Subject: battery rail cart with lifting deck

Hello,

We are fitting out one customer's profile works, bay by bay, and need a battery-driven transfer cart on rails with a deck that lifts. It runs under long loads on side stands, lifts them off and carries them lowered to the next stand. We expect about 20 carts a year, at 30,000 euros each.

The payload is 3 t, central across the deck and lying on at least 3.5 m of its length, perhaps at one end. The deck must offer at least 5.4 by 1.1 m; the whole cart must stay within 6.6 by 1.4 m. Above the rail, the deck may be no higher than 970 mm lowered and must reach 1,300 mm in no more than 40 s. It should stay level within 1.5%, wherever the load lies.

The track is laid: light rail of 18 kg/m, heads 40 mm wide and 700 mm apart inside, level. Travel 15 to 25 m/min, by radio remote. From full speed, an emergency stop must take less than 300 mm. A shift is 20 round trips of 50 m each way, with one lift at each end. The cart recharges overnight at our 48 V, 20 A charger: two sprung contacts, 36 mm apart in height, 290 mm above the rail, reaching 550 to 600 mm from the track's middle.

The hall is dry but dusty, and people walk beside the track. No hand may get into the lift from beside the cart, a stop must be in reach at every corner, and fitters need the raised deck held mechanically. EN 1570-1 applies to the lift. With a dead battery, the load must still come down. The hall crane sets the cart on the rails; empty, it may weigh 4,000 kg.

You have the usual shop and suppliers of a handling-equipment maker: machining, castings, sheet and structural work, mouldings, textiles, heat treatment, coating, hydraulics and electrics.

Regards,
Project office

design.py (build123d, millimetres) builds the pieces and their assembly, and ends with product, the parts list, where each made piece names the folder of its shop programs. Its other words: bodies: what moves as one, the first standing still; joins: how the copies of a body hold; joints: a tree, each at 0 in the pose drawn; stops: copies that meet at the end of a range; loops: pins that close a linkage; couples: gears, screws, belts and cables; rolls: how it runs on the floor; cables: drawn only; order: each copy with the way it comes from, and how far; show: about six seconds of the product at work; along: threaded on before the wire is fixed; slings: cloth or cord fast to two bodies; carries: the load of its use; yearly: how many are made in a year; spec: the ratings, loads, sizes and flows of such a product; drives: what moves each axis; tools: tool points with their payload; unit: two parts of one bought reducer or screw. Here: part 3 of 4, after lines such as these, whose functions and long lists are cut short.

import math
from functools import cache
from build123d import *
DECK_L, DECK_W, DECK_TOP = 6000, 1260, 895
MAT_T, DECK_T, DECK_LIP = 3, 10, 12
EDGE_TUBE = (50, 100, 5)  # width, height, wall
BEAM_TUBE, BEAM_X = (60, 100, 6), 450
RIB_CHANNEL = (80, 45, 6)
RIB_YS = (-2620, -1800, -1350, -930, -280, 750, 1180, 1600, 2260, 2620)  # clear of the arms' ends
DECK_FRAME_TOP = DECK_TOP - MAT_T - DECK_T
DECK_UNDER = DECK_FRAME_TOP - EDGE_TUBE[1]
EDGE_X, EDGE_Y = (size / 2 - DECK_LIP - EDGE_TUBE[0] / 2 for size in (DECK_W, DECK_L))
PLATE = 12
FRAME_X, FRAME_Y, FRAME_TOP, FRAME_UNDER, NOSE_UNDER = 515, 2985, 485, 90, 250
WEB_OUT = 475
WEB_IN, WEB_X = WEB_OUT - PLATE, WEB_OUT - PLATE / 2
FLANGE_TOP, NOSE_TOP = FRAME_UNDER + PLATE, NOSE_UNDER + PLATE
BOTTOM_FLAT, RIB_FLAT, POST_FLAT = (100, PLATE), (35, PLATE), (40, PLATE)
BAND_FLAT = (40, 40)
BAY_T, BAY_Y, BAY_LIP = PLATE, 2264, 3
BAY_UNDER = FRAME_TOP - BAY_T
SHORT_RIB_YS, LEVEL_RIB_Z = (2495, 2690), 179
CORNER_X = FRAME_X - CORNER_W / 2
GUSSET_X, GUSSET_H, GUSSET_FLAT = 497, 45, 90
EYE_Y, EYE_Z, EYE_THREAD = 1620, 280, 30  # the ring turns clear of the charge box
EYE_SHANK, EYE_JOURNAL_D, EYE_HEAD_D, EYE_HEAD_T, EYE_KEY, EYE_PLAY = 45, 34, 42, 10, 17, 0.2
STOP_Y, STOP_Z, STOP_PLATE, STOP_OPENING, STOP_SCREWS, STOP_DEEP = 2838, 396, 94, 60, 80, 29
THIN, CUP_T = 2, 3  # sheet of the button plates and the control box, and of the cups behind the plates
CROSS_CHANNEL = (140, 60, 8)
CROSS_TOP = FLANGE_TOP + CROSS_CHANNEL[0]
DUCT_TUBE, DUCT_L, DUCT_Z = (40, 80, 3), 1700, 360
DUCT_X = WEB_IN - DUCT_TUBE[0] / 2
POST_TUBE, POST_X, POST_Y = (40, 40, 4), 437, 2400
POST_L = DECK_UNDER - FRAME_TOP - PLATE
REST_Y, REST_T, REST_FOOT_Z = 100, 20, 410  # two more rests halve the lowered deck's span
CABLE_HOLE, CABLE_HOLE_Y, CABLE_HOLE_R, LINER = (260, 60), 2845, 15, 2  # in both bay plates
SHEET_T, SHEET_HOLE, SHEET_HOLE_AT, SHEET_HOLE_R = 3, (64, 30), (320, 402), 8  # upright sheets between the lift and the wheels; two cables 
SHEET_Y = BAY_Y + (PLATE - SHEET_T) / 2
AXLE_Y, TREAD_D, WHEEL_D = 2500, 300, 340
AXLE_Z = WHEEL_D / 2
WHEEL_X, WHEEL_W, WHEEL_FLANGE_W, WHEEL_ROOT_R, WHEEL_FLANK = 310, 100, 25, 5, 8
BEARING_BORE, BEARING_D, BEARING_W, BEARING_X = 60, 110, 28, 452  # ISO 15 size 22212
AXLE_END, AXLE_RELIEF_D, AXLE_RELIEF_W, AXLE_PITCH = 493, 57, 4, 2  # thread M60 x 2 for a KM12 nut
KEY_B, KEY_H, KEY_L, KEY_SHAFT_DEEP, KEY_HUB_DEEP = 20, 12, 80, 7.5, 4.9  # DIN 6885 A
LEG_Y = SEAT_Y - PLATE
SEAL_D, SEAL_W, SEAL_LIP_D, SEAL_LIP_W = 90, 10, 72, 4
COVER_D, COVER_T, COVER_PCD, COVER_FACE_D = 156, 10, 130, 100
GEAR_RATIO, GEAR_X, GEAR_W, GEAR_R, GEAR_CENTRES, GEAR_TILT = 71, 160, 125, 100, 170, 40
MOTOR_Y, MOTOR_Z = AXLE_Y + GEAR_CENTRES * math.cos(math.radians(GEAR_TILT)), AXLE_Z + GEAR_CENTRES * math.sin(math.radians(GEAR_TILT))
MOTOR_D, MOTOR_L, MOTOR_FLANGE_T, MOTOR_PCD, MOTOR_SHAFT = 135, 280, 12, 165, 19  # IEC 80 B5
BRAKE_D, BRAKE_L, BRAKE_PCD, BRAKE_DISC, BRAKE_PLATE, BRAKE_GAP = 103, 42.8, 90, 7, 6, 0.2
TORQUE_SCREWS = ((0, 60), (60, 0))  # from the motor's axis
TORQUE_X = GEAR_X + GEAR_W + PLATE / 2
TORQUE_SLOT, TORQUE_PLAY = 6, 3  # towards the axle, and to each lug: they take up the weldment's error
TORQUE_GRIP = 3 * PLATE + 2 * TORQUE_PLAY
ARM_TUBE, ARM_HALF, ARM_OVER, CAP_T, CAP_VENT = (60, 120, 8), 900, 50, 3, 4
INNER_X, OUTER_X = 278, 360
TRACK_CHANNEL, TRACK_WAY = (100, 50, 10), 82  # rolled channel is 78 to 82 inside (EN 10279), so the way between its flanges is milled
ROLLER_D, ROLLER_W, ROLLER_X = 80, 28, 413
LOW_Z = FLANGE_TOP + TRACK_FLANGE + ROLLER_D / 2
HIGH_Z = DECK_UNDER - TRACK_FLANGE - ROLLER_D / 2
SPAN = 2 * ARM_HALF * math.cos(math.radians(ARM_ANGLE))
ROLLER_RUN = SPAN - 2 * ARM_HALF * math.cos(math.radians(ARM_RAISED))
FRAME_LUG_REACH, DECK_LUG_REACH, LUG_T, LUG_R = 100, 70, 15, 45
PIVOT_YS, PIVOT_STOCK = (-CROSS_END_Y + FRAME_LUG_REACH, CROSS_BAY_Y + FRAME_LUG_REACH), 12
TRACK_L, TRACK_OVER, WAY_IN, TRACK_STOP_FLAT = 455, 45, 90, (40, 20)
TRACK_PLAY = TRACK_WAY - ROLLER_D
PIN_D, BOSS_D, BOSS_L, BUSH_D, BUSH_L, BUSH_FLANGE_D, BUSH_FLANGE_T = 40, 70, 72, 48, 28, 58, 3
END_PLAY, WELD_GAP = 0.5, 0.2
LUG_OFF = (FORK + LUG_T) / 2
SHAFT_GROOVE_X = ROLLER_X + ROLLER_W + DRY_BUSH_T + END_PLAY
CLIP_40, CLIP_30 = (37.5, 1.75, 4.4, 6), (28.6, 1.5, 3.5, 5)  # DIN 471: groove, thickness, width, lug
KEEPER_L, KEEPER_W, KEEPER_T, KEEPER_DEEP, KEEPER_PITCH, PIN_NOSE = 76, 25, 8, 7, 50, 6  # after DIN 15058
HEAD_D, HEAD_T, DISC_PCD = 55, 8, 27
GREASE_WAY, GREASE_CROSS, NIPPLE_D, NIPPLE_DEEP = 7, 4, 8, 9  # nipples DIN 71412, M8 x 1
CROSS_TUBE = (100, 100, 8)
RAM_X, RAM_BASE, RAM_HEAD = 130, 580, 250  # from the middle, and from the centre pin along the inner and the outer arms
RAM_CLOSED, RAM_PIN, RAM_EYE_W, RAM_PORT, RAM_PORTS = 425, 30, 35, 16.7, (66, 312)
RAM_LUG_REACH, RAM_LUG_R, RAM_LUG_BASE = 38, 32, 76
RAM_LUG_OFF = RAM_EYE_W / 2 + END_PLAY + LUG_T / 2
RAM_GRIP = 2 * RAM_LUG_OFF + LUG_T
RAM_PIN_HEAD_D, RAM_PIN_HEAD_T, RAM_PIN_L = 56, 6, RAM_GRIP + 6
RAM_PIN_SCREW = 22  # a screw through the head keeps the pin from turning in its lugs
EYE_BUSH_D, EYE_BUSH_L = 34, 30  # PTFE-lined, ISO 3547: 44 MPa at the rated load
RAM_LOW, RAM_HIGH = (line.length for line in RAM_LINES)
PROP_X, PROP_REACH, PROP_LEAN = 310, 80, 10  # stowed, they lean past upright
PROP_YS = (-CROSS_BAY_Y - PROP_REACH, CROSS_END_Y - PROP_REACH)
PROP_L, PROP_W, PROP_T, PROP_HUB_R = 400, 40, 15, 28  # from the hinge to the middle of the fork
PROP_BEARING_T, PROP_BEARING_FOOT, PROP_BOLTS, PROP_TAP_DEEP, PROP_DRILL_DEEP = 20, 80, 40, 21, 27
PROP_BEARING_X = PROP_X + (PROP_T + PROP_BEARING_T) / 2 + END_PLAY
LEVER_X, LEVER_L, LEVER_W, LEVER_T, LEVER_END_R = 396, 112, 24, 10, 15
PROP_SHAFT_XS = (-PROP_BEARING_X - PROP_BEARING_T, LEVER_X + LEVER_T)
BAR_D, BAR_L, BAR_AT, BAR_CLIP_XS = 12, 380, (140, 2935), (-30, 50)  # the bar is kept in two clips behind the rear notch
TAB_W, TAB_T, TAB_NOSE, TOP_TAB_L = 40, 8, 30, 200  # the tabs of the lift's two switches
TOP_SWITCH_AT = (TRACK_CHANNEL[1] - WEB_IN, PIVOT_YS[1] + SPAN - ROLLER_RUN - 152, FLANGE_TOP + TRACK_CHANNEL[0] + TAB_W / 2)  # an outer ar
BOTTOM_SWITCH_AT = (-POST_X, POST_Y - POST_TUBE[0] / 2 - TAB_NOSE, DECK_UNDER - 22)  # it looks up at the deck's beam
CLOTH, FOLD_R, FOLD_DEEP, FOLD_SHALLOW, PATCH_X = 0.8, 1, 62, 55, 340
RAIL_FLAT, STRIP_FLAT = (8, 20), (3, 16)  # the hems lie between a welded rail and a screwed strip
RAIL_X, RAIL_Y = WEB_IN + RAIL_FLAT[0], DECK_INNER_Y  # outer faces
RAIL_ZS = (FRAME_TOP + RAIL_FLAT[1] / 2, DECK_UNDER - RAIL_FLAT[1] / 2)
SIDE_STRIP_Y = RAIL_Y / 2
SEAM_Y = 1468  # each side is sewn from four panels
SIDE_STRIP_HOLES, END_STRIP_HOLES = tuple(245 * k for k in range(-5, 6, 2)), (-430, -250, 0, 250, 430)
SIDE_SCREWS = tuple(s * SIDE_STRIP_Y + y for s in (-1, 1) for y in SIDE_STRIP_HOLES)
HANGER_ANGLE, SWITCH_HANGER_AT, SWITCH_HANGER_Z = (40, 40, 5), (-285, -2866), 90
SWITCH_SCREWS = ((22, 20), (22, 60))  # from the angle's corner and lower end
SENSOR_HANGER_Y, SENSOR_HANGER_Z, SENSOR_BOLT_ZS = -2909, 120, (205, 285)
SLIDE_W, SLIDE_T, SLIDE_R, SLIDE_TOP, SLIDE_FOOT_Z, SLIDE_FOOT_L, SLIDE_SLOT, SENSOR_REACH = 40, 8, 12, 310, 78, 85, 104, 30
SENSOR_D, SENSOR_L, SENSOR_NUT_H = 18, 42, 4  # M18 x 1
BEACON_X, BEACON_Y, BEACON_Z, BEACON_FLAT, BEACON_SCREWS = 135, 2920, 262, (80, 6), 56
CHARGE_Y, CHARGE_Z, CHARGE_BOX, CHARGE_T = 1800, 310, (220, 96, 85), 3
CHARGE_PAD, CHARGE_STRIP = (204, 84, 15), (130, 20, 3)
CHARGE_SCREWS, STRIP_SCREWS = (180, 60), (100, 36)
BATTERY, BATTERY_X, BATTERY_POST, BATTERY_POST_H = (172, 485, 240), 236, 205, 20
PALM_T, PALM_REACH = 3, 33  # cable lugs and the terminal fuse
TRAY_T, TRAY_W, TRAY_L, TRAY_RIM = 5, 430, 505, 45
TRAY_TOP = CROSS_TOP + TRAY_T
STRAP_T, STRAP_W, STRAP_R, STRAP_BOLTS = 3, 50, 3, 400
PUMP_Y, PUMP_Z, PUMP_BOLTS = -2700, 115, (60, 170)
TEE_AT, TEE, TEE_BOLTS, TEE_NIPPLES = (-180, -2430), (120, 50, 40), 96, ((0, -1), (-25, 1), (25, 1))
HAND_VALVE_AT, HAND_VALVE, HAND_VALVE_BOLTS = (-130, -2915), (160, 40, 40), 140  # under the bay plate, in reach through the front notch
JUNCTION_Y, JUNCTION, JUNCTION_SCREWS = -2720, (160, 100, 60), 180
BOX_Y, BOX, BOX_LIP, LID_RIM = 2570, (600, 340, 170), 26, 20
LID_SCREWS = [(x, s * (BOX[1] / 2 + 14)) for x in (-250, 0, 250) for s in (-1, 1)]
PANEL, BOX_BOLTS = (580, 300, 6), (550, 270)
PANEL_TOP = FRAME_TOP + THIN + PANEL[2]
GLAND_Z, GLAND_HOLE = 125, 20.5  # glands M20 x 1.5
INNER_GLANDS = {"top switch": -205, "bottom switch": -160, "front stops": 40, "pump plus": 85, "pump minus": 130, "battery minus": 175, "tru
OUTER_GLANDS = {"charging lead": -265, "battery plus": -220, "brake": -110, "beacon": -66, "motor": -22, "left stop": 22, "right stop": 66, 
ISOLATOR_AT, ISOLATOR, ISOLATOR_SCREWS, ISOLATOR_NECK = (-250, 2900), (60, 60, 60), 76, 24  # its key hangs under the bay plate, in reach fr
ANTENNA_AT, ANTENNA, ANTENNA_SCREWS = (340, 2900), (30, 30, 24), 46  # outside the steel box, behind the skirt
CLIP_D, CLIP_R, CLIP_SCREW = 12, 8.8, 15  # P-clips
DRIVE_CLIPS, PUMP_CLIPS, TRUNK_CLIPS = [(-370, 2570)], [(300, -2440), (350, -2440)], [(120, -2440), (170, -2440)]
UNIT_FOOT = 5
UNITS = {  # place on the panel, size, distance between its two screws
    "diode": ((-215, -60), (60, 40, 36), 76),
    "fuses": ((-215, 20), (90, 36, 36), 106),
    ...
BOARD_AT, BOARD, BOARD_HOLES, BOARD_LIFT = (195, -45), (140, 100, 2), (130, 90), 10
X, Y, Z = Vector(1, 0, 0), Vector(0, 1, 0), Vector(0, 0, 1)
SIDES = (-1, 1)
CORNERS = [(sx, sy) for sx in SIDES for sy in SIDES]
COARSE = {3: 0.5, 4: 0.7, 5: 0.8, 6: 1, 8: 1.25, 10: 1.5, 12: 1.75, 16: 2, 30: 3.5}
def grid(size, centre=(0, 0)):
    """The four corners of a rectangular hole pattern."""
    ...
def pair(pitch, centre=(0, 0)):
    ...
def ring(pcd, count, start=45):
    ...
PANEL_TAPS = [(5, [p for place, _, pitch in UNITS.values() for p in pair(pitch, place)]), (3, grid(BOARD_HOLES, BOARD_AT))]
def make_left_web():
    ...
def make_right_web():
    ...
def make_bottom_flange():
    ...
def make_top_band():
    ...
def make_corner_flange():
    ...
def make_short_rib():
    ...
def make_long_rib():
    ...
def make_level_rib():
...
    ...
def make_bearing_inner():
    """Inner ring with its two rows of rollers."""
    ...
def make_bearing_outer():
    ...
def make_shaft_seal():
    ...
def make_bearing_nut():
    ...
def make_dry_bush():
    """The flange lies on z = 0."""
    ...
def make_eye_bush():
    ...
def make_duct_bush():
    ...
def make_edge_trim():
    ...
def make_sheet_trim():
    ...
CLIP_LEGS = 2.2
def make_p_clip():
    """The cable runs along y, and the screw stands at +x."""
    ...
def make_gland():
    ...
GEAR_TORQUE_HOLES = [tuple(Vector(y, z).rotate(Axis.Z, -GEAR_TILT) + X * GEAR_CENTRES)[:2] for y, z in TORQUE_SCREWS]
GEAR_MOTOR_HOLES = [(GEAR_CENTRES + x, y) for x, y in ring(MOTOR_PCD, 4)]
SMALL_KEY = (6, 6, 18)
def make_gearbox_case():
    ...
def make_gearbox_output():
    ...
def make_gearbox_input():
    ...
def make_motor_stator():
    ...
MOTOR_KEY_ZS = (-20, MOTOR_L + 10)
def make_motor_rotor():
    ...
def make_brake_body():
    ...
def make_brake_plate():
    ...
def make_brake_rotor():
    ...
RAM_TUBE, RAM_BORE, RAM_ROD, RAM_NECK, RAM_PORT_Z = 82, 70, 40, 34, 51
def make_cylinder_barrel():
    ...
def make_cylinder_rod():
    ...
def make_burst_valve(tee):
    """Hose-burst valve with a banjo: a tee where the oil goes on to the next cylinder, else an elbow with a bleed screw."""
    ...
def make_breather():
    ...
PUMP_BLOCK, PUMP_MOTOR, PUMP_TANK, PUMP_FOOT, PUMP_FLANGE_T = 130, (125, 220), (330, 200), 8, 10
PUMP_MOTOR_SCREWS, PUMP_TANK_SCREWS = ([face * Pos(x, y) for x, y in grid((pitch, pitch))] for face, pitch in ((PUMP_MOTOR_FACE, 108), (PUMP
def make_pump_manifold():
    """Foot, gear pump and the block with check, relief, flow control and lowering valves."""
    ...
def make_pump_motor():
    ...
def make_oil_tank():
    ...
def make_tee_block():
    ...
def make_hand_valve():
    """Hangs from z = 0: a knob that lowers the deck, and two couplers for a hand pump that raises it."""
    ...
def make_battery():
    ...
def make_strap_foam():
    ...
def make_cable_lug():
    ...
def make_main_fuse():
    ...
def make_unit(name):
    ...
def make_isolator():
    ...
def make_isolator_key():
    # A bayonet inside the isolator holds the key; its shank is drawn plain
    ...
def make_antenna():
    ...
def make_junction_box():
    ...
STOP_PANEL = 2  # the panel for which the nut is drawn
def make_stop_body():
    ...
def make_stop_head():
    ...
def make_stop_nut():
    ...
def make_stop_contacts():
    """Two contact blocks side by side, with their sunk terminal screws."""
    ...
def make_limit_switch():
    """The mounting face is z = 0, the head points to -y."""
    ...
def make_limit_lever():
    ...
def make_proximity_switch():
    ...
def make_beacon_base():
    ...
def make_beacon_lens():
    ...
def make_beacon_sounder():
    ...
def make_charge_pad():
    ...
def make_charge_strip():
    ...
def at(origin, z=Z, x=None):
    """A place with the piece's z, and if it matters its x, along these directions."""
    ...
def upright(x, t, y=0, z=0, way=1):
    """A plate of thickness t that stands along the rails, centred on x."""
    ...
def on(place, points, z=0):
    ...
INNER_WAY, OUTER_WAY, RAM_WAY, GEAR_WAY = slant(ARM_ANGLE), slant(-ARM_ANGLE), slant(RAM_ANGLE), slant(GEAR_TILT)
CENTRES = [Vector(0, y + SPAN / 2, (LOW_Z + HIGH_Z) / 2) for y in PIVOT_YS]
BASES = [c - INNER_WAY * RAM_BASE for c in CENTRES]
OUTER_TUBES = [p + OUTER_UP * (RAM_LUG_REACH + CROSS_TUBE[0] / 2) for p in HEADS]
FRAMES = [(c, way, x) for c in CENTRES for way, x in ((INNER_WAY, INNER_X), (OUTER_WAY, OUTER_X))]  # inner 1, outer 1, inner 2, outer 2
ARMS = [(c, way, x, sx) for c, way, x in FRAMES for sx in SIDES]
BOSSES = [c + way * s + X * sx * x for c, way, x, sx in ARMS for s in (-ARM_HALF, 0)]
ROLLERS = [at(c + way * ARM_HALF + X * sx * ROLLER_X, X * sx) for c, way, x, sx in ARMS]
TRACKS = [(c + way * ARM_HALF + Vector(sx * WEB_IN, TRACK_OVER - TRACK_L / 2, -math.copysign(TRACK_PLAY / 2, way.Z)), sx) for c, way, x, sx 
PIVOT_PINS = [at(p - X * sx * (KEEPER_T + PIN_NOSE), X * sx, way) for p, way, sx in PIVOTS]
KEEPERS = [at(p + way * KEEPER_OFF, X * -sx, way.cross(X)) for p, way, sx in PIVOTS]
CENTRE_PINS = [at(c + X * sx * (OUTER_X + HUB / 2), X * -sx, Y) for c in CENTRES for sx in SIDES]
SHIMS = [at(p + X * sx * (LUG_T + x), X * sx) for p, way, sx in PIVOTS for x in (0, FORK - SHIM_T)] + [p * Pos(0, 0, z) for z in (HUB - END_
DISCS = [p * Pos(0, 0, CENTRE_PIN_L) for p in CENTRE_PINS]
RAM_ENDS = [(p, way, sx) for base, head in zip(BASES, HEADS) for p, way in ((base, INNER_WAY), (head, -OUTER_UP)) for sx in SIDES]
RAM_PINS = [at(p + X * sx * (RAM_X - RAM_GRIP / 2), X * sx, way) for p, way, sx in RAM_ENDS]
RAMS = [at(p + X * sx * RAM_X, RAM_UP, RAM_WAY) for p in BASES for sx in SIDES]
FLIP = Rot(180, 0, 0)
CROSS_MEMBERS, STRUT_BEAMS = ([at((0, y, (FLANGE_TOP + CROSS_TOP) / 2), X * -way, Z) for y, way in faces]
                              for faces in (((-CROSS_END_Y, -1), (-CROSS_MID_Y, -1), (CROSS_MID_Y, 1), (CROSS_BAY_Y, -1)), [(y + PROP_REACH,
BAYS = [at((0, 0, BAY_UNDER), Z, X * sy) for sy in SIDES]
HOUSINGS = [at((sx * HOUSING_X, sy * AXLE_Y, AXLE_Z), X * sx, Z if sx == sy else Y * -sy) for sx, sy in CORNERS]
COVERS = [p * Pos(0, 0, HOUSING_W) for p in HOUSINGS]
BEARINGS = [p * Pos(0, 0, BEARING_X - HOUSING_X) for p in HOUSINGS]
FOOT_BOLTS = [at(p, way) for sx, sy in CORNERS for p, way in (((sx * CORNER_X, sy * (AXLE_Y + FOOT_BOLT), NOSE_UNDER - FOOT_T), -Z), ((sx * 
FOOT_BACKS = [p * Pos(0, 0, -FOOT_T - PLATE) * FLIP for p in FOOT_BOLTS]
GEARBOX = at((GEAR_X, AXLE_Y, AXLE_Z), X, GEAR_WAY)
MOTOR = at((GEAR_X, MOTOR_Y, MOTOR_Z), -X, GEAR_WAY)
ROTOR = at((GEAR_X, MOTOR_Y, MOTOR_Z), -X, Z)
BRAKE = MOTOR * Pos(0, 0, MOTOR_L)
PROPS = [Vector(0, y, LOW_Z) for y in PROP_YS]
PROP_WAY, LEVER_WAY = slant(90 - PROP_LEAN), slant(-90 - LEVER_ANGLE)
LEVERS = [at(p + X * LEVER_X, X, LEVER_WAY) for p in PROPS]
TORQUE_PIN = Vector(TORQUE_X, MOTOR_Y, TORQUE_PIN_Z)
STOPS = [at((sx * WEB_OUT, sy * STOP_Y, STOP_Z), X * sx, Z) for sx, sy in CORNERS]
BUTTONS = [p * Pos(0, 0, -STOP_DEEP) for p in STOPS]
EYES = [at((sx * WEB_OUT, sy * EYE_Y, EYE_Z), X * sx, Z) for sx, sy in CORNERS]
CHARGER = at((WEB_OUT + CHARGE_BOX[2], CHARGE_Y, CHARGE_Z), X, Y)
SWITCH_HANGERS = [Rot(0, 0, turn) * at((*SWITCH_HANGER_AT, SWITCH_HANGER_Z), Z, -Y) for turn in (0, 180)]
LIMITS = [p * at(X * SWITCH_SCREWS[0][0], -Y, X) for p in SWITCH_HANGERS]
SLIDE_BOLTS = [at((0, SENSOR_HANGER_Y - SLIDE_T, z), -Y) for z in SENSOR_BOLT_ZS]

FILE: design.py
SENSORS = [(at((0, SENSOR_HANGER_Y + SENSOR_REACH, SLIDE_FOOT_Z)), SLIDE_T), (at(TOP_SWITCH_AT, -X, Y), TAB_T), (at(BOTTOM_SWITCH_AT, -Z, Y), TAB_T)]
SENSOR_OUT = 19
BEACONS = [at((-sy * BEACON_X, sy * BEACON_Y, BEACON_Z), X * sy, Y) for sy in SIDES]
TRAYS = [Pos(sx * BATTERY_X, 0, CROSS_TOP) for sx in SIDES]
BATTERY_XS = [sx * BATTERY_X + s * BATTERY[0] / 2 for sx, s in CORNERS]
TERMINALS = [at((BATTERY_XS[k], end * BATTERY_POST, TRAY_TOP + BATTERY[2] + BATTERY_POST_H), Z, X * way) for k in range(4) for end, way in (((-1)**k, -1), (-(-1)**k, 1))]  # plus, minus, plus ...
PUMP = Pos(0, PUMP_Y, FRAME_TOP)
TEE_PLACE, HAND_VALVE_PLACE = Pos(*TEE_AT, FRAME_TOP), Pos(*HAND_VALVE_AT, BAY_UNDER)
JUNCTION_PLACE = at((0, JUNCTION_Y, BAY_UNDER), -Z, X)
CABINET = Pos(0, BOX_Y, FRAME_TOP)
ON_PANEL = Pos(0, BOX_Y, PANEL_TOP)
GLANDS = [at((x, BOX_Y + s * BOX[1] / 2, FRAME_TOP + GLAND_Z), Y * s, X) for s, xs in zip(SIDES, (INNER_GLANDS, OUTER_GLANDS)) for x in xs.values()]
ISOLATOR_PLACE, ANTENNA_PLACE = Pos(*ISOLATOR_AT, FRAME_TOP), Pos(*ANTENNA_AT, FRAME_TOP)
CLIPS = [Pos(x, y, FRAME_TOP) for x, y in DRIVE_CLIPS + PUMP_CLIPS] + [at((x, y, BAY_UNDER), -Z, X) for x, y in TRUNK_CLIPS] + [at((x, BAR_AT[1], BAY_UNDER), -Z, -Y) for x in BAR_CLIP_XS]
SKIRT_SIDES = [at((sx * (RAIL_X + CLOTH / 2), 0, 0), Z, Y * -sx) for sx in SIDES]
SKIRT_ENDS = [at((0, sy * (RAIL_Y + CLOTH / 2), 0), Z, X * sy) for sy in SIDES]
STRIP_OUT = CLOTH + STRIP_FLAT[0]
SKIRT_SCREWS = [at((sx * (RAIL_X + STRIP_OUT), y, z), X * sx) for sx in SIDES for z in RAIL_ZS for y in SIDE_SCREWS] + [at((x, sy * (RAIL_Y + STRIP_OUT), z), Y * sy) for sy in SIDES for z in RAIL_ZS for x in END_STRIP_HOLES]


def copies(piece, places):
    return [place * piece for place in places]


def unit_place(name):
    return ON_PANEL * Pos(*UNITS[name][0])


if __name__ == "__main__":
    assembly = Compound(children=[
        upright(-WEB_X, PLATE) * make_left_web(),  # Left web-1
        upright(WEB_X, PLATE) * make_right_web(),  # Right web-1
        *copies(make_bottom_flange(), [at((sx * (FRAME_X - BOTTOM_FLAT[0] / 2), 0, FRAME_UNDER + PLATE / 2), Y, X) for sx in SIDES]),  # Bottom flange
        *copies(make_top_band(), [at((sx * (WEB_OUT + BAND_FLAT[0] / 2), 0, FRAME_TOP - BAND_FLAT[1] / 2), Y, X) for sx in SIDES]),  # Top band
        *copies(make_corner_flange(), [at((sx * CORNER_X, 0, 0), Z, X * sy) for sx, sy in CORNERS]),  # Corner flange
        *copies(make_short_rib(), [Pos(sx * (WEB_OUT + RIB_FLAT[0] / 2), sy * y, (NOSE_TOP + BAY_UNDER) / 2) for sx, sy in CORNERS for y in SHORT_RIB_YS]),  # Short rib
        *copies(make_long_rib(), [Pos(sx * (WEB_OUT + POST_FLAT[0] / 2), sy * (BAY_Y + PLATE / 2), (FLANGE_TOP + BAY_UNDER) / 2) for sx, sy in CORNERS]),  # Long rib
        *copies(make_level_rib(), [at((sx * (WEB_OUT + RIB_FLAT[0] / 2), sy * (BAY_Y + PLATE + LEG_Y) / 2, LEVEL_RIB_Z), Y, X) for sx, sy in CORNERS]),  # Level rib
        *copies(make_gusset(), [upright(sx * GUSSET_X, PLATE, sy * LEG_Y, FRAME_UNDER, sy) for sx, sy in CORNERS]),  # Gusset
        *copies(make_end_plate(), [at((0, sy * (FRAME_Y - PLATE), 0), Y * sy, X * -sy) for sy in SIDES]),  # End plate
        BAYS[0] * make_pump_bay_plate(),  # Pump bay plate-1
        BAYS[1] * make_drive_bay_plate(),  # Drive bay plate-1
        *copies(make_cross_member(), CROSS_MEMBERS),  # Cross member
        *copies(make_strut_beam(), STRUT_BEAMS),  # Strut beam
        *copies(make_closing_plate(), [at((0, y - FRAME_LUG_REACH - CROSS_CHANNEL[1], (FLANGE_TOP + CROSS_TOP) / 2), Y, X) for y in PIVOT_YS]),  # Closing plate
        *copies(make_strut_beam_cover(), [at((0, y + PROP_REACH + CROSS_CHANNEL[1] - CROSS_CHANNEL[2], (FLANGE_TOP + CROSS_TOP) / 2), Y, X) for y in PROP_YS]),  # Strut beam cover
        at((0, -SHEET_Y, 0), -Y, X) * make_front_sheet(),  # Front sheet-1
        at((0, SHEET_Y + SHEET_T, 0), -Y, X) * make_rear_sheet(),  # Rear sheet-1
        *copies(make_track(), [at(p, Y * -sx, Z) for p, sx in TRACKS]),  # Track
        *copies(make_track_stop(), [Pos(sx * (WEB_IN - TRACK_CHANNEL[2] - TRACK_STOP_FLAT[0] / 2), y + SPAN - ROLLER_RUN - (ROLLER_D + TRACK_STOP_FLAT[1]) / 2, LOW_Z + (TRACK_PLAY - WELD_GAP) / 2) for y in PIVOT_YS for sx in SIDES]),  # Track stop
        *copies(make_duct(), [at((sx * DUCT_X, c.Y, DUCT_Z), Y, X) for c in CENTRES for sx in SIDES]),  # Duct
        *copies(make_frame_lug(), [upright(sx * INNER_X + s * LUG_OFF, LUG_T, y, LOW_Z) for y in PIVOT_YS for sx, s in CORNERS]),  # Frame lug
        *copies(make_small_lug(), [at(TORQUE_PIN + X * (s * (PLATE + TORQUE_PLAY) - PLATE / 2), X, -Z) for s in SIDES]),  # Small lug
        *copies(make_rest_post(), [Pos(sx * POST_X, sy * POST_Y, FRAME_TOP + POST_L / 2) for sx, sy in CORNERS]),  # Rest post
        *copies(make_rest_pad(), [at((sx * POST_X, sy * POST_Y, DECK_UNDER - PLATE / 2), Y, X) for sx, sy in CORNERS]),  # Rest pad
        *copies(make_middle_rest(), [at((0, REST_Y + sx * REST_T / 2, 0), Y * -sx, X * sx) for sx in SIDES]),  # Middle rest
        *copies(make_side_rail(), [at((sx * (RAIL_X - RAIL_FLAT[0] / 2), 0, z), Y, X) for sx in SIDES for z in RAIL_ZS]),  # Side rail
        *copies(make_end_rail(), [at((0, sy * (RAIL_Y - RAIL_FLAT[0] / 2), z), X, Y) for sy in SIDES for z in RAIL_ZS]),  # End rail
        SENSORS[1][0] * make_top_switch_tab(),  # Top switch tab-1
        SENSORS[2][0] * make_bottom_switch_tab(),  # Bottom switch tab-1
        *copies(make_switch_hanger(), SWITCH_HANGERS),  # Switch hanger
        Pos(-HANGER_ANGLE[0] / 2, SENSOR_HANGER_Y, SENSOR_HANGER_Z) * make_sensor_hanger(),  # Sensor hanger-1
        Pos(0, SENSOR_HANGER_Y, 0) * make_sensor_slide(),  # Sensor slide-1
        *copies(make_beacon_hanger(), [at(p.position, X * -sy, Y * -sy) for p, sy in zip(BEACONS, SIDES)]),  # Beacon hanger
        CHARGER * FLIP * make_charge_box(),  # Charge box-1
        *copies(make_stop_plate(), STOPS),  # Stop plate
        *copies(make_stop_cup(), STOPS),  # Stop cup
        *copies(make_battery_tray(), TRAYS),  # Battery tray
        *copies(make_battery_strap(), [p * Pos(0, 0, TRAY_T) * Rot(0, 0, 90) for p in TRAYS]),  # Battery strap
        *copies(make_safety_strut(), [at(p + X * (sx * PROP_X - PROP_T / 2), X, -PROP_WAY) for p in PROPS for sx in SIDES]),  # Safety strut
        *copies(make_strut_shaft(), [at(p + X * PROP_SHAFT_XS[0], X) for p in PROPS]),  # Strut shaft
        *copies(make_strut_bearing(), [at(p + X * (sx * PROP_BEARING_X - PROP_BEARING_T / 2), X, -Y) for p in PROPS for sx in SIDES]),  # Strut bearing
        *copies(make_strut_lever(), LEVERS),  # Strut lever
        *copies(make_strut_socket(), [p * Pos(LEVER_L, 0, LEVER_T) for p in LEVERS]),  # Strut socket
        at((*BAR_AT, BAY_UNDER - CLIP_R), X) * make_strut_bar(),  # Strut bar-1
        at((0, -AXLE_Y, AXLE_Z), X, Z) * make_idle_axle(),  # Idle axle-1
        at((0, AXLE_Y, AXLE_Z), X, Z) * make_driven_axle(),  # Driven axle-1
        *copies(make_wheel(), [at((sx * WHEEL_X, sy * AXLE_Y, AXLE_Z), X * sx, Z) for sx, sy in CORNERS]),  # Wheel
        *copies(make_bearing_housing(), HOUSINGS),  # Bearing housing
        *copies(make_bearing_cover(), COVERS),  # Bearing cover
        upright(TORQUE_X, PLATE, MOTOR_Y, MOTOR_Z) * make_torque_arm(),  # Torque arm-1
        *copies(make_scissor_arm(), [at(c + X * sx * x, way, X) for c, way, x, sx in ARMS]),  # Scissor arm
        *copies(make_arm_cap(), [at(c + X * sx * x + way * s * (ARM_HALF + ARM_OVER), way * -s, X) for c, way, x, sx in ARMS for s in SIDES]),  # Arm cap
        *copies(make_boss(), [at(p, X) for p in BOSSES]),  # Boss
        *copies(make_bush(), [at(p + X * s * BOSS_L / 2, X * -s) for p in BOSSES for s in SIDES]),  # Bush
        *copies(make_shim(), SHIMS),  # Shim
        *copies(make_roller_shaft(), [at(c + way * ARM_HALF, X) for c, way, x in FRAMES]),  # Roller shaft
        *copies(make_roller(), ROLLERS),  # Roller
        *copies(make_inner_cross_tube(), [at(p - INNER_WAY * (RAM_LUG_REACH + CROSS_TUBE[0] / 2), X, INNER_WAY) for p in BASES]),  # Inner cross tube
        *copies(make_outer_cross_tube(), [at(p, X, OUTER_WAY) for p in OUTER_TUBES]),  # Outer cross tube
        *copies(make_cross_tube_cap(), [at(p + X * sx * (OUTER_X + ARM_TUBE[0] / 2), X * -sx, OUTER_WAY) for p in OUTER_TUBES for sx in SIDES]),  # Cross tube cap
        *copies(make_cross_tube_collar(), [at(p + X * sx * (OUTER_X - ARM_TUBE[0] / 2), X * -sx, OUTER_WAY * -sx) for p in OUTER_TUBES for sx in SIDES]),  # Cross tube collar
        *copies(make_cylinder_lug(), [at(p + X * (sx * RAM_X + s * RAM_LUG_OFF - LUG_T / 2), X, way) for p, way, sx in RAM_ENDS for s in SIDES]),  # Cylinder lug
        *copies(make_cylinder_pin(), RAM_PINS),  # Cylinder pin
        *copies(make_pivot_pin(), PIVOT_PINS),  # Pivot pin
        *copies(make_keeper(), KEEPERS),  # Keeper

        *copies(make_centre_pin(), CENTRE_PINS),  # Centre pin
        *copies(make_keeper_disc(), DISCS),  # Keeper disc
        Pos(0, 0, DECK_FRAME_TOP) * make_deck_plate(),  # Deck plate-1
        Pos(0, 0, DECK_TOP - MAT_T) * make_deck_mat(),  # Deck mat-1
        *copies(make_deck_side_tube(), [at((s * EDGE_X, 0, DECK_UNDER + EDGE_TUBE[1] / 2), Y, X * s) for s in SIDES]),  # Deck side tube
        *copies(make_deck_end_tube(), [at((0, s * EDGE_Y, DECK_UNDER + EDGE_TUBE[1] / 2), X, Y * s) for s in SIDES]),  # Deck end tube
        *copies(make_deck_beam(), [at((s * BEAM_X, 0, DECK_UNDER + BEAM_TUBE[1] / 2), Y, X) for s in SIDES]),  # Deck beam
        *copies(make_pivot_beam(), [at((0, y - DECK_LUG_REACH - BEAM_TUBE[0] / 2, DECK_UNDER + BEAM_TUBE[1] / 2), X, Y) for y in PIVOT_YS]),  # Pivot beam
        *copies(make_deck_rib(), [at((0, y, DECK_FRAME_TOP - RIB_CHANNEL[0] / 2), -X, Z) for y in RIB_YS]),  # Deck rib
        *copies(make_deck_lug(), [upright(sx * OUTER_X + s * LUG_OFF, LUG_T, y, HIGH_Z) for y in PIVOT_YS for sx, s in CORNERS]),  # Deck lug
        *copies(make_skirt_side_right(), SKIRT_SIDES),  # Skirt side right
        *copies(make_skirt_side_left(), SKIRT_SIDES),  # Skirt side left
        *copies(make_skirt_middle(), [p * Pos(s * SEAM_Y / 2, 0, 0) for p in SKIRT_SIDES for s in SIDES]),  # Skirt middle
        *copies(make_skirt_corner_right(), SKIRT_ENDS),  # Skirt corner right
        *copies(make_skirt_corner_left(), SKIRT_ENDS),  # Skirt corner left
        *copies(make_skirt_end(), SKIRT_ENDS),  # Skirt end
        *copies(make_side_strip(), [at((sx * (RAIL_X + CLOTH + STRIP_FLAT[0] / 2), sy * SIDE_STRIP_Y, z), Y, X) for sx, sy in CORNERS for z in RAIL_ZS]),  # Side strip
        *copies(make_end_strip(), [at((0, sy * (RAIL_Y + CLOTH + STRIP_FLAT[0] / 2), z), X, Y) for sy in SIDES for z in RAIL_ZS]),  # End strip
        CABINET * make_control_box(),  # Control box-1
        CABINET * Pos(0, 0, BOX[2] + THIN) * FLIP * make_box_lid(),  # Box lid-1
        CABINET * Pos(0, 0, THIN) * make_mounting_panel(),  # Mounting panel-1
        ON_PANEL * Pos(*BOARD_AT, BOARD_LIFT) * make_relay_board(),  # Relay board-1
        GEARBOX * make_gearbox_case(),  # Gearbox case-1
        at(GEARBOX.position, X, Z) * make_gearbox_output(),  # Gearbox output-1
        at(MOTOR.position, X, Z) * make_gearbox_input(),  # Gearbox input-1
        MOTOR * make_motor_stator(),  # Travel motor stator-1
        ROTOR * make_motor_rotor(),  # Travel motor rotor-1
        BRAKE * make_brake_body(),  # Brake body-1
        BRAKE * make_brake_plate(),  # Brake plate-1
        ROTOR * Pos(0, 0, MOTOR_L) * make_brake_rotor(),  # Brake rotor-1
        *copies(make_key(*SMALL_KEY), [at((GEAR_X - z, MOTOR_Y, MOTOR_Z + MOTOR_SHAFT / 2 - 3.5), Z, X) for z in MOTOR_KEY_ZS]),  # Motor key
        *copies(make_key(KEY_B, KEY_H, KEY_L), [Pos(x, sy * AXLE_Y, AXLE_Z + r - KEY_SHAFT_DEEP) for sy in SIDES for x, r in axle_keys(sy > 0)]),  # Axle key
        *copies(make_bearing_inner(), BEARINGS),  # Bearing inner ring
        *copies(make_bearing_outer(), BEARINGS),  # Bearing outer ring
        *copies(make_bearing_nut(), [p * Pos(0, 0, BEARING_W) for p in BEARINGS]),  # Bearing nut
        *copies(make_shaft_seal(), [p * Pos(0, 0, SEAL_LIP_W) for p in HOUSINGS]),  # Shaft seal
        *copies(make_dry_bush(), [p * Pos(0, 0, ROLLER_W) for p in ROLLERS]),  # Roller bush
        *copies(make_cylinder_barrel(), RAMS),  # Cylinder barrel
        *copies(make_cylinder_rod(), [p * Pos(RAM_LOW - RAM_CLOSED, 0, 0) for p in RAMS]),  # Cylinder rod
        *copies(make_eye_bush(), [at(p + X * (sx * RAM_X - EYE_BUSH_L / 2), X, RAM_WAY) for p, way, sx in RAM_ENDS]),  # Eye bush
        *copies(make_burst_valve(True), [p * Pos(RAM_PORTS[0], 0, RAM_PORT_Z) for p in RAMS[::2]]),  # Burst valve
        *copies(make_burst_valve(False), [p * Pos(RAM_PORTS[0], 0, RAM_PORT_Z) * Rot(0, 0, -90) for p in RAMS[1::2]]),  # End burst valve
        *copies(make_breather(), [p * Pos(RAM_PORTS[1], 0, RAM_PORT_Z) for p in RAMS]),  # Breather
        PUMP * make_pump_manifold(),  # Pump manifold-1
        PUMP * make_pump_motor(),  # Pump motor-1
        PUMP * make_oil_tank(),  # Oil tank-1
        TEE_PLACE * make_tee_block(),  # Tee block-1
        HAND_VALVE_PLACE * make_hand_valve(),  # Hand valve-1
        *copies(make_battery(), [Pos(x, 0, TRAY_TOP) for x in BATTERY_XS]),  # Battery
        *copies(make_strap_foam(), [p * Pos(0, 0, TRAY_T + BATTERY[2]) * Rot(0, 0, 90) for p in TRAYS]),  # Strap foam
        TERMINALS[0] * make_main_fuse(),  # Main fuse-1
        *copies(make_cable_lug(), TERMINALS[1:]),  # Cable lug
        *copies(make_hex_bolt(8, 12), [p * Pos(0, 0, PALM_T) for p in TERMINALS]),  # Terminal bolt
        ISOLATOR_PLACE * make_isolator(),  # Isolator-1
        ISOLATOR_PLACE * make_isolator_key(),  # Isolator key-1
        ANTENNA_PLACE * make_antenna(),  # Antenna-1
        unit_place("diode") * make_unit("diode"),  # Charging diode-1
        unit_place("fuses") * make_unit("fuses"),  # Fuse block-1
        *copies(make_unit("main contactor"), [unit_place("main contactor"), unit_place("pump contactor")]),  # Contactor
        unit_place("controller") * make_unit("controller"),  # Motor controller-1
        unit_place("converter") * make_unit("converter"),  # Converter-1
        unit_place("receiver") * make_unit("receiver"),  # Radio receiver-1
        unit_place("safety relay") * make_unit("safety relay"),  # Safety relay-1
        JUNCTION_PLACE * make_junction_box(),  # Junction box-1
        *copies(make_stop_body(), BUTTONS),  # Stop button body
        *copies(make_stop_head(), BUTTONS),  # Stop button head
        *copies(make_stop_nut(), [p * Pos(0, 0, STOP_PANEL - CUP_T) for p in BUTTONS]),  # Stop button nut
        *copies(make_stop_contacts(), BUTTONS),  # Stop button contacts
        *copies(make_limit_switch(), LIMITS),  # Limit switch
        *copies(make_limit_lever(), LIMITS),  # Limit switch lever
        *copies(make_proximity_switch(), [p * Pos(0, 0, -SENSOR_OUT) for p, t in SENSORS]),  # Proximity switch
        *copies(make_nut(SENSOR_D, 24, SENSOR_NUT_H), [p * Pos(0, 0, z) for p, t in SENSORS for z in (t, -SENSOR_NUT_H)]),  # Switch nut
        *copies(make_beacon_base(), BEACONS),  # Beacon base
        *copies(make_beacon_lens(), BEACONS),  # Beacon lens
        *copies(make_beacon_sounder(), BEACONS),  # Beacon sounder
        CHARGER * make_charge_pad(),  # Charging pad-1
        *copies(make_charge_strip(), on(CHARGER, [(0, s * STRIP_SCREWS[1] / 2) for s in SIDES], CHARGE_PAD[2])),  # Charging strip
        *copies(make_countersunk_screw(4, 12), on(CHARGER, grid(STRIP_SCREWS), CHARGE_PAD[2] + CHARGE_STRIP[2])),  # Strip screw
        *copies(make_duct_bush(), [at((sx * DUCT_X, c.Y + s * DUCT_L / 2, DUCT_Z), Y * s, X) for s in SIDES for c in CENTRES for sx in SIDES]),  # Duct bush
        *copies(make_edge_trim(), [Pos(0, sy * CABLE_HOLE_Y, FRAME_TOP) for sy in SIDES]),  # Edge trim
        at((SHEET_HOLE_AT[0], -SHEET_Y, SHEET_HOLE_AT[1]), Y, X) * make_sheet_trim(),  # Sheet trim-1
        *copies(make_p_clip(), CLIPS),  # Cable clip
        *copies(make_cap_screw(6, 12), [p * Pos(CLIP_SCREW, 0, CLIP_LEGS) for p in CLIPS]),  # Clip screw
        *copies(make_gland(), [*GLANDS, at((WEB_OUT, CHARGE_Y, CHARGE_Z), X)]),  # Cable gland
        *copies(make_nut(20, 26, 6), [p * Pos(0, 0, -THIN - 6) for p in GLANDS]),  # Gland nut
        *copies(make_eye_bolt(), EYES),  # Eye bolt
        *copies(make_eye_ring(), EYES),  # Eye ring
        *copies(make_nut(EYE_THREAD), [p * Pos(0, 0, -PLATE) * FLIP for p in EYES]),  # Eye nut
        *copies(make_grease_nipple(), [p * FLIP for p in PIVOT_PINS] + [p * Pos(0, 0, -HEAD_T) * FLIP for p in CENTRE_PINS] + [p * Pos(0, 0, KEEPER_T) for p in DISCS] + [p * HOUSING_NIPPLE for p in HOUSINGS]),  # Grease nipple
        *copies(make_circlip(*CLIP_40), [p * Pos(0, 0, SHAFT_GROOVE_X - ROLLER_X + 0.05) for p in ROLLERS]),  # Roller circlip
        *copies(make_circlip(*CLIP_30), [p * Pos(0, 0, RAM_GRIP + END_PLAY + 0.05) for p in RAM_PINS]),  # Pin circlip
        *copies(make_hex_bolt(16, 65), [p * Pos(0, 0, WASHER[16][2]) for p in FOOT_BOLTS]),  # Housing bolt
        *copies(make_ring(*WASHER[16]), FOOT_BOLTS + FOOT_BACKS),  # Housing washer
        *copies(make_nylon_insert_nut(16), [p * Pos(0, 0, WASHER[16][2]) for p in FOOT_BACKS]),  # Housing nut
        at(TORQUE_PIN - X * TORQUE_GRIP / 2, -X) * make_hex_bolt(16, 70),  # Hinge bolt-1
        at(TORQUE_PIN + X * TORQUE_GRIP / 2, X) * make_nylon_insert_nut(16),  # Hinge nut-1
        *copies(make_hex_bolt(10, 25), [p * at((x, CROSS_CHANNEL[2], z), Y) for p in STRUT_BEAMS for x, z in STRUT_BEAM_HOLES]),  # Strut bolt
        *copies(make_cap_screw(6, 20), [p * Pos(RAM_PIN_SCREW, 0, -RAM_PIN_HEAD_T) * FLIP for p in RAM_PINS]),  # Pin screw
        *copies(make_countersunk_screw(6, 20), [s for p in COVERS for s in on(p, ring(COVER_PCD, 4), COVER_T - 1)]),  # Cover screw
        *copies(make_hex_bolt(12, 30), on(upright(TORQUE_X, PLATE, MOTOR_Y, MOTOR_Z), TORQUE_SCREWS, PLATE)),  # Torque arm bolt
        *copies(make_hex_bolt(10, 30), on(MOTOR, ring(MOTOR_PCD, 4), MOTOR_FLANGE_T)),  # Motor bolt
        *copies(make_cap_screw(5, 55), on(BRAKE, ring(BRAKE_PCD, 3, 90), BRAKE_L)),  # Brake screw
        *copies(make_hex_bolt(8, 20), [s for p in KEEPERS for s in on(p, pair(KEEPER_PITCH), KEEPER_T)]),  # Keeper bolt
        *copies(make_cap_screw(6, 20), [s for p in DISCS for s in on(p, pair(DISC_PCD), KEEPER_T)]),  # Disc screw
        *copies(make_cap_screw(6, 20), [PUMP * p * Pos(0, 0, PUMP_FLANGE_T) for p in PUMP_MOTOR_SCREWS + PUMP_TANK_SCREWS]),  # Pump screw
        *copies(make_hex_bolt(10, 20), on(PUMP, grid(PUMP_BOLTS), PUMP_FOOT)),  # Pump bolt
        *copies(make_cap_screw(8, 50), on(TEE_PLACE, pair(TEE_BOLTS), TEE[2]) + on(HAND_VALVE_PLACE * FLIP, pair(HAND_VALVE_BOLTS), HAND_VALVE[2])),  # Block screw
        *copies(make_cap_screw(8, 20), on(ON_PANEL, grid(BOX_BOLTS)) + [s for p in TRAYS for s in on(p, pair(STRAP_BOLTS), TRAY_T + STRAP_T)]),  # Screw M8
        *copies(make_cap_screw(8, 25), [p * Pos(0, 0, WASHER[8][2]) for p in SLIDE_BOLTS]),  # Slide screw
        *copies(make_ring(*WASHER[8]), SLIDE_BOLTS),  # Washer M8
        *copies(make_nylon_insert_nut(8), [p * Pos(0, 0, -SLIDE_T - HANGER_ANGLE[2]) * FLIP for p in SLIDE_BOLTS]),  # Nut M8
        *copies(make_nut(8, 14, 6.5), [s * FLIP for p in TRAYS for s in on(p, pair(STRAP_BOLTS))]),  # Weld nut
        *copies(make_button_screw(5, 12), [s for p in STOPS for s in on(p, grid((STOP_SCREWS, STOP_SCREWS)), THIN)] + on(CABINET, LID_SCREWS, BOX[2] + THIN)),  # Plate screw
        *copies(make_clinch_nut(), [p * FLIP for p in on(CABINET, LID_SCREWS, BOX[2] - THIN) + on(CHARGER, grid(CHARGE_SCREWS), -CHARGE_T)]),  # Clinch nut
        *copies(make_cap_screw(5, 10), on(ON_PANEL, PANEL_TAPS[0][1], UNIT_FOOT)),  # Panel screw
        *copies(make_cap_screw(5, 16), on(JUNCTION_PLACE, pair(JUNCTION_SCREWS), UNIT_FOOT) + on(CHARGER, grid(CHARGE_SCREWS), CHARGE_PAD[2] - 7) + [s * FLIP for p in BEACONS for s in on(p, pair(BEACON_SCREWS), -BEACON_FLAT[1])]),  # Screw M5
        *copies(make_cap_screw(5, 16), on(ISOLATOR_PLACE, pair(ISOLATOR_SCREWS), UNIT_FOOT) + on(ANTENNA_PLACE, pair(ANTENNA_SCREWS), UNIT_FOOT)),  # Bay screw
        *copies(make_cap_screw(5, 35), [s for p in LIMITS for s in on(p, [(0, z) for _, z in SWITCH_SCREWS], 28)]),  # Switch screw
        *copies(make_standoff(), on(ON_PANEL, grid(BOARD_HOLES, BOARD_AT))),  # Standoff
        *copies(make_cap_screw(3, 6), on(ON_PANEL, grid(BOARD_HOLES, BOARD_AT), BOARD_LIFT + BOARD[2])),  # Board screw
        *copies(make_button_screw(6, 10), SKIRT_SCREWS),  # Skirt screw
    ])


# ---------------------------------------------------------------- the product

YELLOW, S235, S355 = "#f7c600 paint", "mild steel S235", "structural steel S355"
MADE = [  # material, finish, pieces
    (S355, YELLOW, "Left web, Right web, Bottom flange, Track, Frame lug, Deck lug, Cylinder lug, Scissor arm, Boss, Roller shaft, Inner cross tube, Outer cross tube, Deck beam, Pivot beam, Strut beam, Strut beam cover"),
    (S235, YELLOW, "Top band, Corner flange, Short rib, Long rib, Level rib, Gusset, End plate, Pump bay plate, Drive bay plate, Cross member, Closing plate, Front sheet, Rear sheet, Track stop, Duct, Small lug, Rest post, Rest pad, Middle rest, Side rail, End rail, "
                   "Top switch tab, Bottom switch tab, Switch hanger, Sensor hanger, Sensor slide, Beacon hanger, Charge box, Stop plate, Stop cup, Battery tray, Bearing cover, Torque arm, Strut bearing, Arm cap, Cross tube cap, Deck plate, Deck side tube, Deck end tube, Deck rib"),
    (S355, "red paint", "Safety strut, Strut shaft, Strut lever"),
    (S235, "red paint", "Strut socket"),
    (S355, "zinc steel", "Strut bar"),
    (S235, "zinc steel", "Battery strap, Keeper, Keeper disc, Shim, Mounting panel"),
    (S235, "light grey paint", "Control box, Box lid"),
    ("steel C45", "steel", "Idle axle, Driven axle"),
    ("alloy steel 42CrMo4", "steel", "Roller, Cylinder pin, Pivot pin, Centre pin"),
    ("alloy steel 42CrMo4", YELLOW, "Wheel"),
    ("cast steel", YELLOW, "Bearing housing"),
    ("phosphor bronze", "bronze", "Bush"),
    ("rubber", "#454545 rubber", "Deck mat"),
    ("TPU", "#161616 rubber", "Skirt side right, Skirt side left, Skirt middle, Skirt end"),
    ("fabric", "#161616 rubber", "Skirt corner right, Skirt corner left"),
    ("aluminium 6063-T6", "aluminium", "Side strip, End strip"),
    ("FR4", "green", "Relay board"),
    (S355, YELLOW, "Cross tube collar"),
]
# Screws in tapped holes, and the eye nuts, are set with medium thread locker; the other nuts have nylon inserts.
# The eye nuts are tightened to 330 N m against a hexagon key in the screw's head. The swivel eyes are bought yellow, and are not sprayed over.
STANDARD = {"Strut bolt": "ISO4017 M10x25", "Pin screw": "ISO4762 M6x20", "Housing bolt": "ISO4017 M16x65", "Housing washer": "ISO7089 M16", "Housing nut": "ISO7040 M16", "Hinge bolt": "ISO4017 M16x70", "Hinge nut": "ISO7040 M16",
            "Cover screw": "ISO10642 M6x20", "Torque arm bolt": "ISO4017 M12x30", "Motor bolt": "ISO4017 M10x30", "Brake screw": "ISO4762 M5x55", "Keeper bolt": "ISO4017 M8x20", "Disc screw": "ISO4762 M6x20",
            "Pump screw": "ISO4762 M6x20", "Strip screw": "ISO10642 M4x12", "Pump bolt": "ISO4017 M10x20", "Block screw": "ISO4762 M8x50", "Screw M8": "ISO4762 M8x20", "Washer M8": "ISO7089 M8", "Nut M8": "ISO7040 M8", "Plate screw": "ISO7380 M5x12", "Clinch nut": "CLINCH M5",
            "Panel screw": "ISO4762 M5x10", "Screw M5": "ISO4762 M5x16", "Bay screw": "ISO4762 M5x16", "Clip screw": "ISO4762 M6x12", "Slide screw": "ISO4762 M8x25", "Terminal bolt": "ISO4017 M8x12", "Switch screw": "ISO4762 M5x35", "Board screw": "ISO4762 M3x6", "Skirt screw": "ISO7380 M6x10"}
GEARBOX_NAME = "shaft-mounted helical gearbox 71:1, 800 N m, hollow shaft 75, IEC 80 input, with lip seals"
MOTOR_NAME = "DC motor 48 V 1.1 kW 1500 rpm, IEC 80 B5, second shaft end"
BRAKE_NAME = "spring-applied brake 8 N m, 24 V 25 W, bore 19, 103 x 42.8, with hand release"
RAM_NAME = "hydraulic cylinder 70/40 x 200, eye ends bored 34 H7 for bushes, 180 bar"
PUMP_NAME = "hydraulic power unit 48 V 2.2 kW, 6 l/min, 160 bar, 12 l tank, with check, relief, flow control and 24 V lowering valves"
BEARING_NAME = "spherical roller bearing 22212, 60 x 110 x 28"
STOP_NAME = "emergency stop button 22 mm, 40 mm head, twist release, 2 NC"
LIMIT_NAME = "roller-lever limit switch, 1 NC, 250 V 5 A, IP65"
ISOLATOR_NAME = "battery isolator 60 V 200 A, with removable key"
BEACON_NAME = "warning lamp with sounder, LED 24 V 5 W"
CHARGE_NAME = "charging contact plate 60 V 30 A, two poles"
EYE_NAME = "swivel eye bolt M30 x 45, EN 1677-1, forged ring 60 x 108, rated 4500 kg in any direction up to 90 degrees from the shank"


def thread(male, d, start, end, pitch=None, x=0, y=0):
    return {"male": male, "d": d, "pitch": pitch or COARSE[d], "from": [x, y, start], "to": [x, y, end]}


def tapped(d, places, start, end, pitch=None):
    return [thread(False, d, start, end, pitch, x, y) for x, y in places]


def tapped_at(d, places, depth):
    return [{**thread(False, d, 0, 0), "from": list(p.position), "to": list((p * Pos(0, 0, -depth)).position)} for p in places]


def bought(name, material, finish, grams, *threads):
    return {"bought": name, "material": material, "finish": finish, "grams": grams, **({"threads": list(threads)} if threads else {})}


G38 = 1.337
PIECES = {name: {"folder": name.lower().replace(" ", "_"), "material": material, "finish": finish} for material, finish, names in MADE for name in names.split(", ")}
for name in ("Idle axle", "Driven axle"):
    PIECES[name]["threads"] = [thread(True, BEARING_BORE, s * (BEARING_X + BEARING_W - 1 + AXLE_RELIEF_W), s * AXLE_END, AXLE_PITCH) for s in SIDES]
PIECES |= {name: {"bought": size} for name, size in STANDARD.items()}
for name in ("Housing bolt", "Housing washer", "Housing nut", "Cover screw"):
    PIECES[name]["finish"] = YELLOW
PIECES |= {
    "Gearbox case": bought(GEARBOX_NAME, "cast iron", "dark grey paint", 30000, *tapped(10, GEAR_MOTOR_HOLES, 0, 22), *tapped(12, GEAR_TORQUE_HOLES, GEAR_W, GEAR_W - 24)),
    "Gearbox output": bought(GEARBOX_NAME, "steel", "steel", 9500),
    "Gearbox input": bought(GEARBOX_NAME, "steel", "steel", 4500),
    "Travel motor stator": bought(MOTOR_NAME, "steel", "dark grey paint", 14000, *tapped(5, ring(BRAKE_PCD, 3, 90), MOTOR_L, MOTOR_L - 16)),
    "Travel motor rotor": bought(MOTOR_NAME, "steel", "copper", 8000),
    "Brake body": bought(BRAKE_NAME, "steel", "zinc steel", 1050),
    "Brake plate": bought(BRAKE_NAME, "steel", "steel", 348),
    "Brake rotor": bought(BRAKE_NAME, "steel", "black", 144),
    "Motor key": bought("parallel key DIN6885 A 6 x 6 x 18, steel C45", "steel C45", "steel", 5),
    "Axle key": bought("parallel key DIN6885 A 20 x 12 x 80, steel C45", "steel C45", "steel", 143),
    "Bearing inner ring": bought(BEARING_NAME, "bearing steel 100Cr6", "steel", 700),
    "Bearing outer ring": bought(BEARING_NAME, "bearing steel 100Cr6", "steel", 450),
    "Bearing nut": bought("bearing lock nut KM12, M60 x 2, self-locking", "steel", "steel", 170, thread(False, BEARING_BORE, 0, 11, AXLE_PITCH)),
    "Shaft seal": bought("rotary shaft seal 68 x 90 x 10, type A, nbr", "rubber", "black rubber", 58),
    "Cylinder barrel": bought(RAM_NAME, "steel", "black paint", 7000, *tapped(RAM_PORT, [(x, 0) for x in RAM_PORTS], RAM_PORT_Z, RAM_PORT_Z - 12, G38)),
    "Cylinder rod": bought(RAM_NAME, "steel", "chrome", 5000),
    "Burst valve": bought("hose-burst valve G 3/8 with banjo tee, 350 bar", "steel", "zinc steel", 220, thread(True, RAM_PORT, -10, 0, G38)),
    "End burst valve": bought("hose-burst valve G 3/8 with banjo elbow and bleed screw, 350 bar", "steel", "zinc steel", 200, thread(True, RAM_PORT, -10, 0, G38)),
    "Roller bush": bought("flanged composite bush 40 x 44 x 26, flange 53", "mild steel strip with sintered bronze and PTFE lining", "tin-plated steel", 62),
    "Eye bush": bought("wrapped composite bush 30 x 34 x 30", "mild steel strip with sintered bronze and PTFE lining", "tin-plated steel", 45),
    "Breather": bought("sintered breather plug G 3/8", "brass", "brass", 30, thread(True, RAM_PORT, -8, 0, G38)),
    "Pump manifold": bought(PUMP_NAME, "aluminium", "aluminium", 8000, *tapped_at(6, PUMP_MOTOR_SCREWS, 14)),
    "Pump motor": bought(PUMP_NAME, "steel", "black paint", 13000),
    "Oil tank": bought(PUMP_NAME, "steel", "blue paint", 15000, *tapped_at(6, PUMP_TANK_SCREWS, 14)),
    "Tee block": bought("hydraulic distribution block, three ports G 3/8, 250 bar", "steel", "zinc steel", 1900),
    "Hand valve": bought("emergency lowering needle valve, 2 l/min, 250 bar, in a block with two ISO 7241 A couplers for a hand pump", "steel", "zinc steel", 2200),
    "Battery": bought("sealed lead-acid battery 12 V 150 Ah, 485 x 172 x 240", "ABS", "dark grey plastic", 46000,
                      *tapped(8, [(0, s * BATTERY_POST) for s in SIDES], BATTERY[2] + BATTERY_POST_H, BATTERY[2] + BATTERY_POST_H - 14)),
    "Strap foam": bought("self-adhesive EPDM foam strip 50 x 10", "foam", "black rubber", 20),
    "Main fuse": bought("battery terminal fuse 58 V 125 A, on its holder", "copper", "red plastic", 70),
    "Cable lug": bought("tubular cable lug 25 mm2, M8", "copper", "copper", 14),
    "Isolator": bought(ISOLATOR_NAME, "PA6", "black plastic", 280),
    "Isolator key": bought(ISOLATOR_NAME, "PA6", "red plastic", 20),
    "Fuse block": bought("fuse block 58 V, two separate ways, with 5 A and 32 A fuses", "PA6", "white plastic", 150),
    "Charging diode": bought("blocking diode 100 V 40 A, with a through stud for minus", "aluminium", "black paint", 120),
    "Antenna": bought("whip antenna 433 MHz, on a foot", "ABS", "black plastic", 60),
    "Duct bush": bought("open tube insert 80 x 40, for 3 mm walls", "HDPE", "black plastic", 8),
    "Edge trim": bought("self-adhesive EPDM edge trim, L-section 14 x 8", "rubber", "black rubber", 30),
    "Sheet trim": bought("self-adhesive EPDM edge trim, L-section 5 x 6", "rubber", "black rubber", 4),
    "Cable clip": bought("rubber-lined cable clamp DIN 3016, for 12 mm, M6", "steel", "zinc steel", 11),
    "Contactor": bought("DC contactor 48 V 125 A, coil 24 V 8 W, with mirror contact", "PA6", "black plastic", 550),
    "Motor controller": bought("four-quadrant DC motor controller 48 V 100 A, with ramps, a 24 V 3 A brake output, a low-battery cut-back, and enable, direction, speed, creep and charger inhibit inputs", "aluminium", "blue paint", 1200),
    "Converter": bought("DC converter 48 V to 24 V 150 W", "aluminium", "aluminium", 450),
    "Radio receiver": bought("radio remote receiver 24 V 5 W, four hold-to-run relays, speed and start outputs and a two-channel stop", "ABS", "orange plastic", 400),
    "Safety relay": bought("safety relay 24 V 3 W, two channels with cross-fault detection, monitored reset, force-guided contacts 6 A", "PA6", "yellow plastic", 200),
    "Junction box": bought("junction box IP65 with 16 terminals and membrane entries", "PC", "light grey plastic", 450),
    "Stop button body": bought(STOP_NAME, "PA6", "black plastic", 14, thread(True, 22, -13, -0.5, 1.5)),
    "Stop button head": bought(STOP_NAME, "PA6", "red plastic", 14),
    "Stop button nut": bought(STOP_NAME, "PA6", "grey plastic", 4, thread(False, 22, -STOP_PANEL - 6, -STOP_PANEL, 1.5)),
    "Stop button contacts": bought(STOP_NAME, "PA6", "grey plastic", 28),
    "Limit switch": bought(LIMIT_NAME, "zinc", "#4c5658 paint", 160),
    "Limit switch lever": bought(LIMIT_NAME, "steel", "dark grey paint", 25),
    "Proximity switch": bought("inductive proximity switch M18 x 1, 8 mm, flush, 24 V, NPN, NO and NC", "brass", "#2a3fc0 plastic", 60, thread(True, SENSOR_D, 4, SENSOR_L, 1)),
    "Switch nut": bought("hex lock nut M18x1, 24 across flats, 4 high", "brass", "nickel", 7, thread(False, SENSOR_D, 0, SENSOR_NUT_H, 1)),
    "Beacon base": bought(BEACON_NAME, "ABS", "black plastic", 130, *tapped(5, pair(BEACON_SCREWS), 0, 12)),
    "Beacon lens": bought(BEACON_NAME, "PC", "#e8490f plastic", 45),
    "Beacon sounder": bought(BEACON_NAME, "ABS", "grey plastic", 80),
    "Charging pad": bought(CHARGE_NAME, "PA6", "#0f7a58 plastic", 330, *tapped(4, grid(STRIP_SCREWS), CHARGE_PAD[2], CHARGE_PAD[2] - 12)),
    "Charging strip": bought(CHARGE_NAME, "copper", "copper", 70),
    "Cable gland": bought("cable gland M20 x 1.5, cable 7 to 13 mm, nylon, IP68", "PA6", "light grey plastic", 13, thread(True, 20, -9, 0, 1.5)),
    "Gland nut": bought("hex lock nut M20x1.5, nylon", "PA6", "light grey plastic", 2, thread(False, 20, 0, 6, 1.5)),
    "Eye bolt": bought(EYE_NAME, "alloy steel 42CrMo4", YELLOW, 510, thread(True, EYE_THREAD, -EYE_SHANK, 0)),
    "Eye ring": bought(EYE_NAME, "alloy steel 42CrMo4", YELLOW, 1030),

    "Eye nut": bought("hexagon nut M30, class 10, 46 across flats", "steel", "zinc steel", 230, thread(False, EYE_THREAD, 0, HEX[EYE_THREAD][2])),
    "Weld nut": bought("hexagon weld nut DIN 929 M8, unplated", "mild steel S235", YELLOW, 6, thread(False, 8, 0, 6.5)),
    "Grease nipple": bought("grease nipple M8x1, DIN 71412 A, straight", "steel", "zinc steel", 4.4, thread(True, NIPPLE_D, -5.5, 0, 1)),
    "Roller circlip": bought("shaft circlip DIN 471 40 x 1.75, groove 37.5 x 1.85", "spring steel", "blackened steel", 6) | {"flexible": True},
    "Pin circlip": bought("shaft circlip DIN 471 30 x 1.5, groove 28.6 x 1.6", "spring steel", "blackened steel", 3.3) | {"flexible": True},
    "Standoff": bought("male-female hexagon standoff M3 x 10 + 5, brass", "brass", "brass", 2, thread(True, 3, -5, 0), thread(False, 3, BOARD_LIFT, BOARD_LIFT - 7)),
}


def n(name, *numbers):
    return [f"{name}-{k}" for k in numbers]


def run_of(name, first, count):
    return n(name, *range(first, first + count))


def block(name, k, count):
    """The k-th set, from 0, of `count` copies."""
    return run_of(name, k * count + 1, count)


def join(kind, these, those):
    return [[a, b, kind] for a in these for b in those]


def put(names, way=None, travel=60):
    return {"put": names, **({"from": list(way), "travel": travel} if way else {})}


def led(names, *moves):
    """Comes in by straight moves, listed from its place outward."""
    return {"put": names, "path": [list(move) for move in moves]}


def group(name, *steps):
    return {"group": name, "steps": list(steps)}


WEBS, BAY_PLATES = ["Left web-1", "Right web-1"], ["Pump bay plate-1", "Drive bay plate-1"]
AXLES, AXLE_BODIES = ["Idle axle-1", "Driven axle-1"], ["idle axle", "driven axle"]
FRAME_BODIES = ["inner arms 1", "outer arms 1", "inner arms 2", "outer arms 2"]
CROSS_TUBES = ["Inner cross tube-1", "Outer cross tube-1", "Inner cross tube-2", "Outer cross tube-2"]
PIVOT_MEMBERS, PROP_MEMBERS = n("Cross member", 1, 4), n("Strut beam", 1, 2)
ALL_MEMBERS = run_of("Cross member", 1, len(CROSS_MEMBERS)) + PROP_MEMBERS
LIFTS = ["lift", "lift cylinder 2", "lift cylinder 3", "lift cylinder 4"]
VALVES = [f"{kind}-{k}" for k in (1, 2) for kind in ("Burst valve", "End burst valve")]
RAM_RUN = round(RAM_HIGH - RAM_LOW, 2)
RAM_CUT_OUT = round(RAM_RUN) - 7  # 580 of lift: the lowest at which the top switch may stop the pump
SKIRT = [f"Skirt {kind}-{k}" for kind in ("side right", "side left", "corner right", "corner left", "end") for k in (1, 2)] + run_of("Skirt middle", 1, 4)

bodies = {"frame": [], "motor rotor": ["Travel motor rotor-1", "Gearbox input-1", "Brake rotor-1", *n("Motor key", 1, 2)]}
joins = join("weld", ["Charge box-1"], WEBS[1:]) + join("weld", ["Top switch tab-1"], ["Track-7"]) + join("weld", ["Bottom switch tab-1"], ["Rest post-2"]) + join("weld", ["Sensor hanger-1"], BAY_PLATES[:1])
joins += join("weld", WEBS, ALL_MEMBERS + n("End plate", 1, 2) + BAY_PLATES) + join("weld", n("Battery tray", 1, 2), [PROP_MEMBERS[0], PIVOT_MEMBERS[1]]) + join("weld", n("Small lug", 1, 2), BAY_PLATES[1:])
joins += join("press", run_of("Clinch nut", 1, 6), ["Control box-1"]) + join("press", run_of("Clinch nut", 7, 4), ["Charge box-1"])
joins += [[f"Duct bush-{k + 1}", f"Duct-{k % 4 + 1}", "press"] for k in range(8)] + join("clamp", ["Strut bar-1"], n("Cable clip", 6, 7))
joins += join("weld", n("Strut beam cover", 1, 2), WEBS) + [[f"Strut beam cover-{k}", f"Strut beam-{k}", "weld"] for k in (1, 2)]
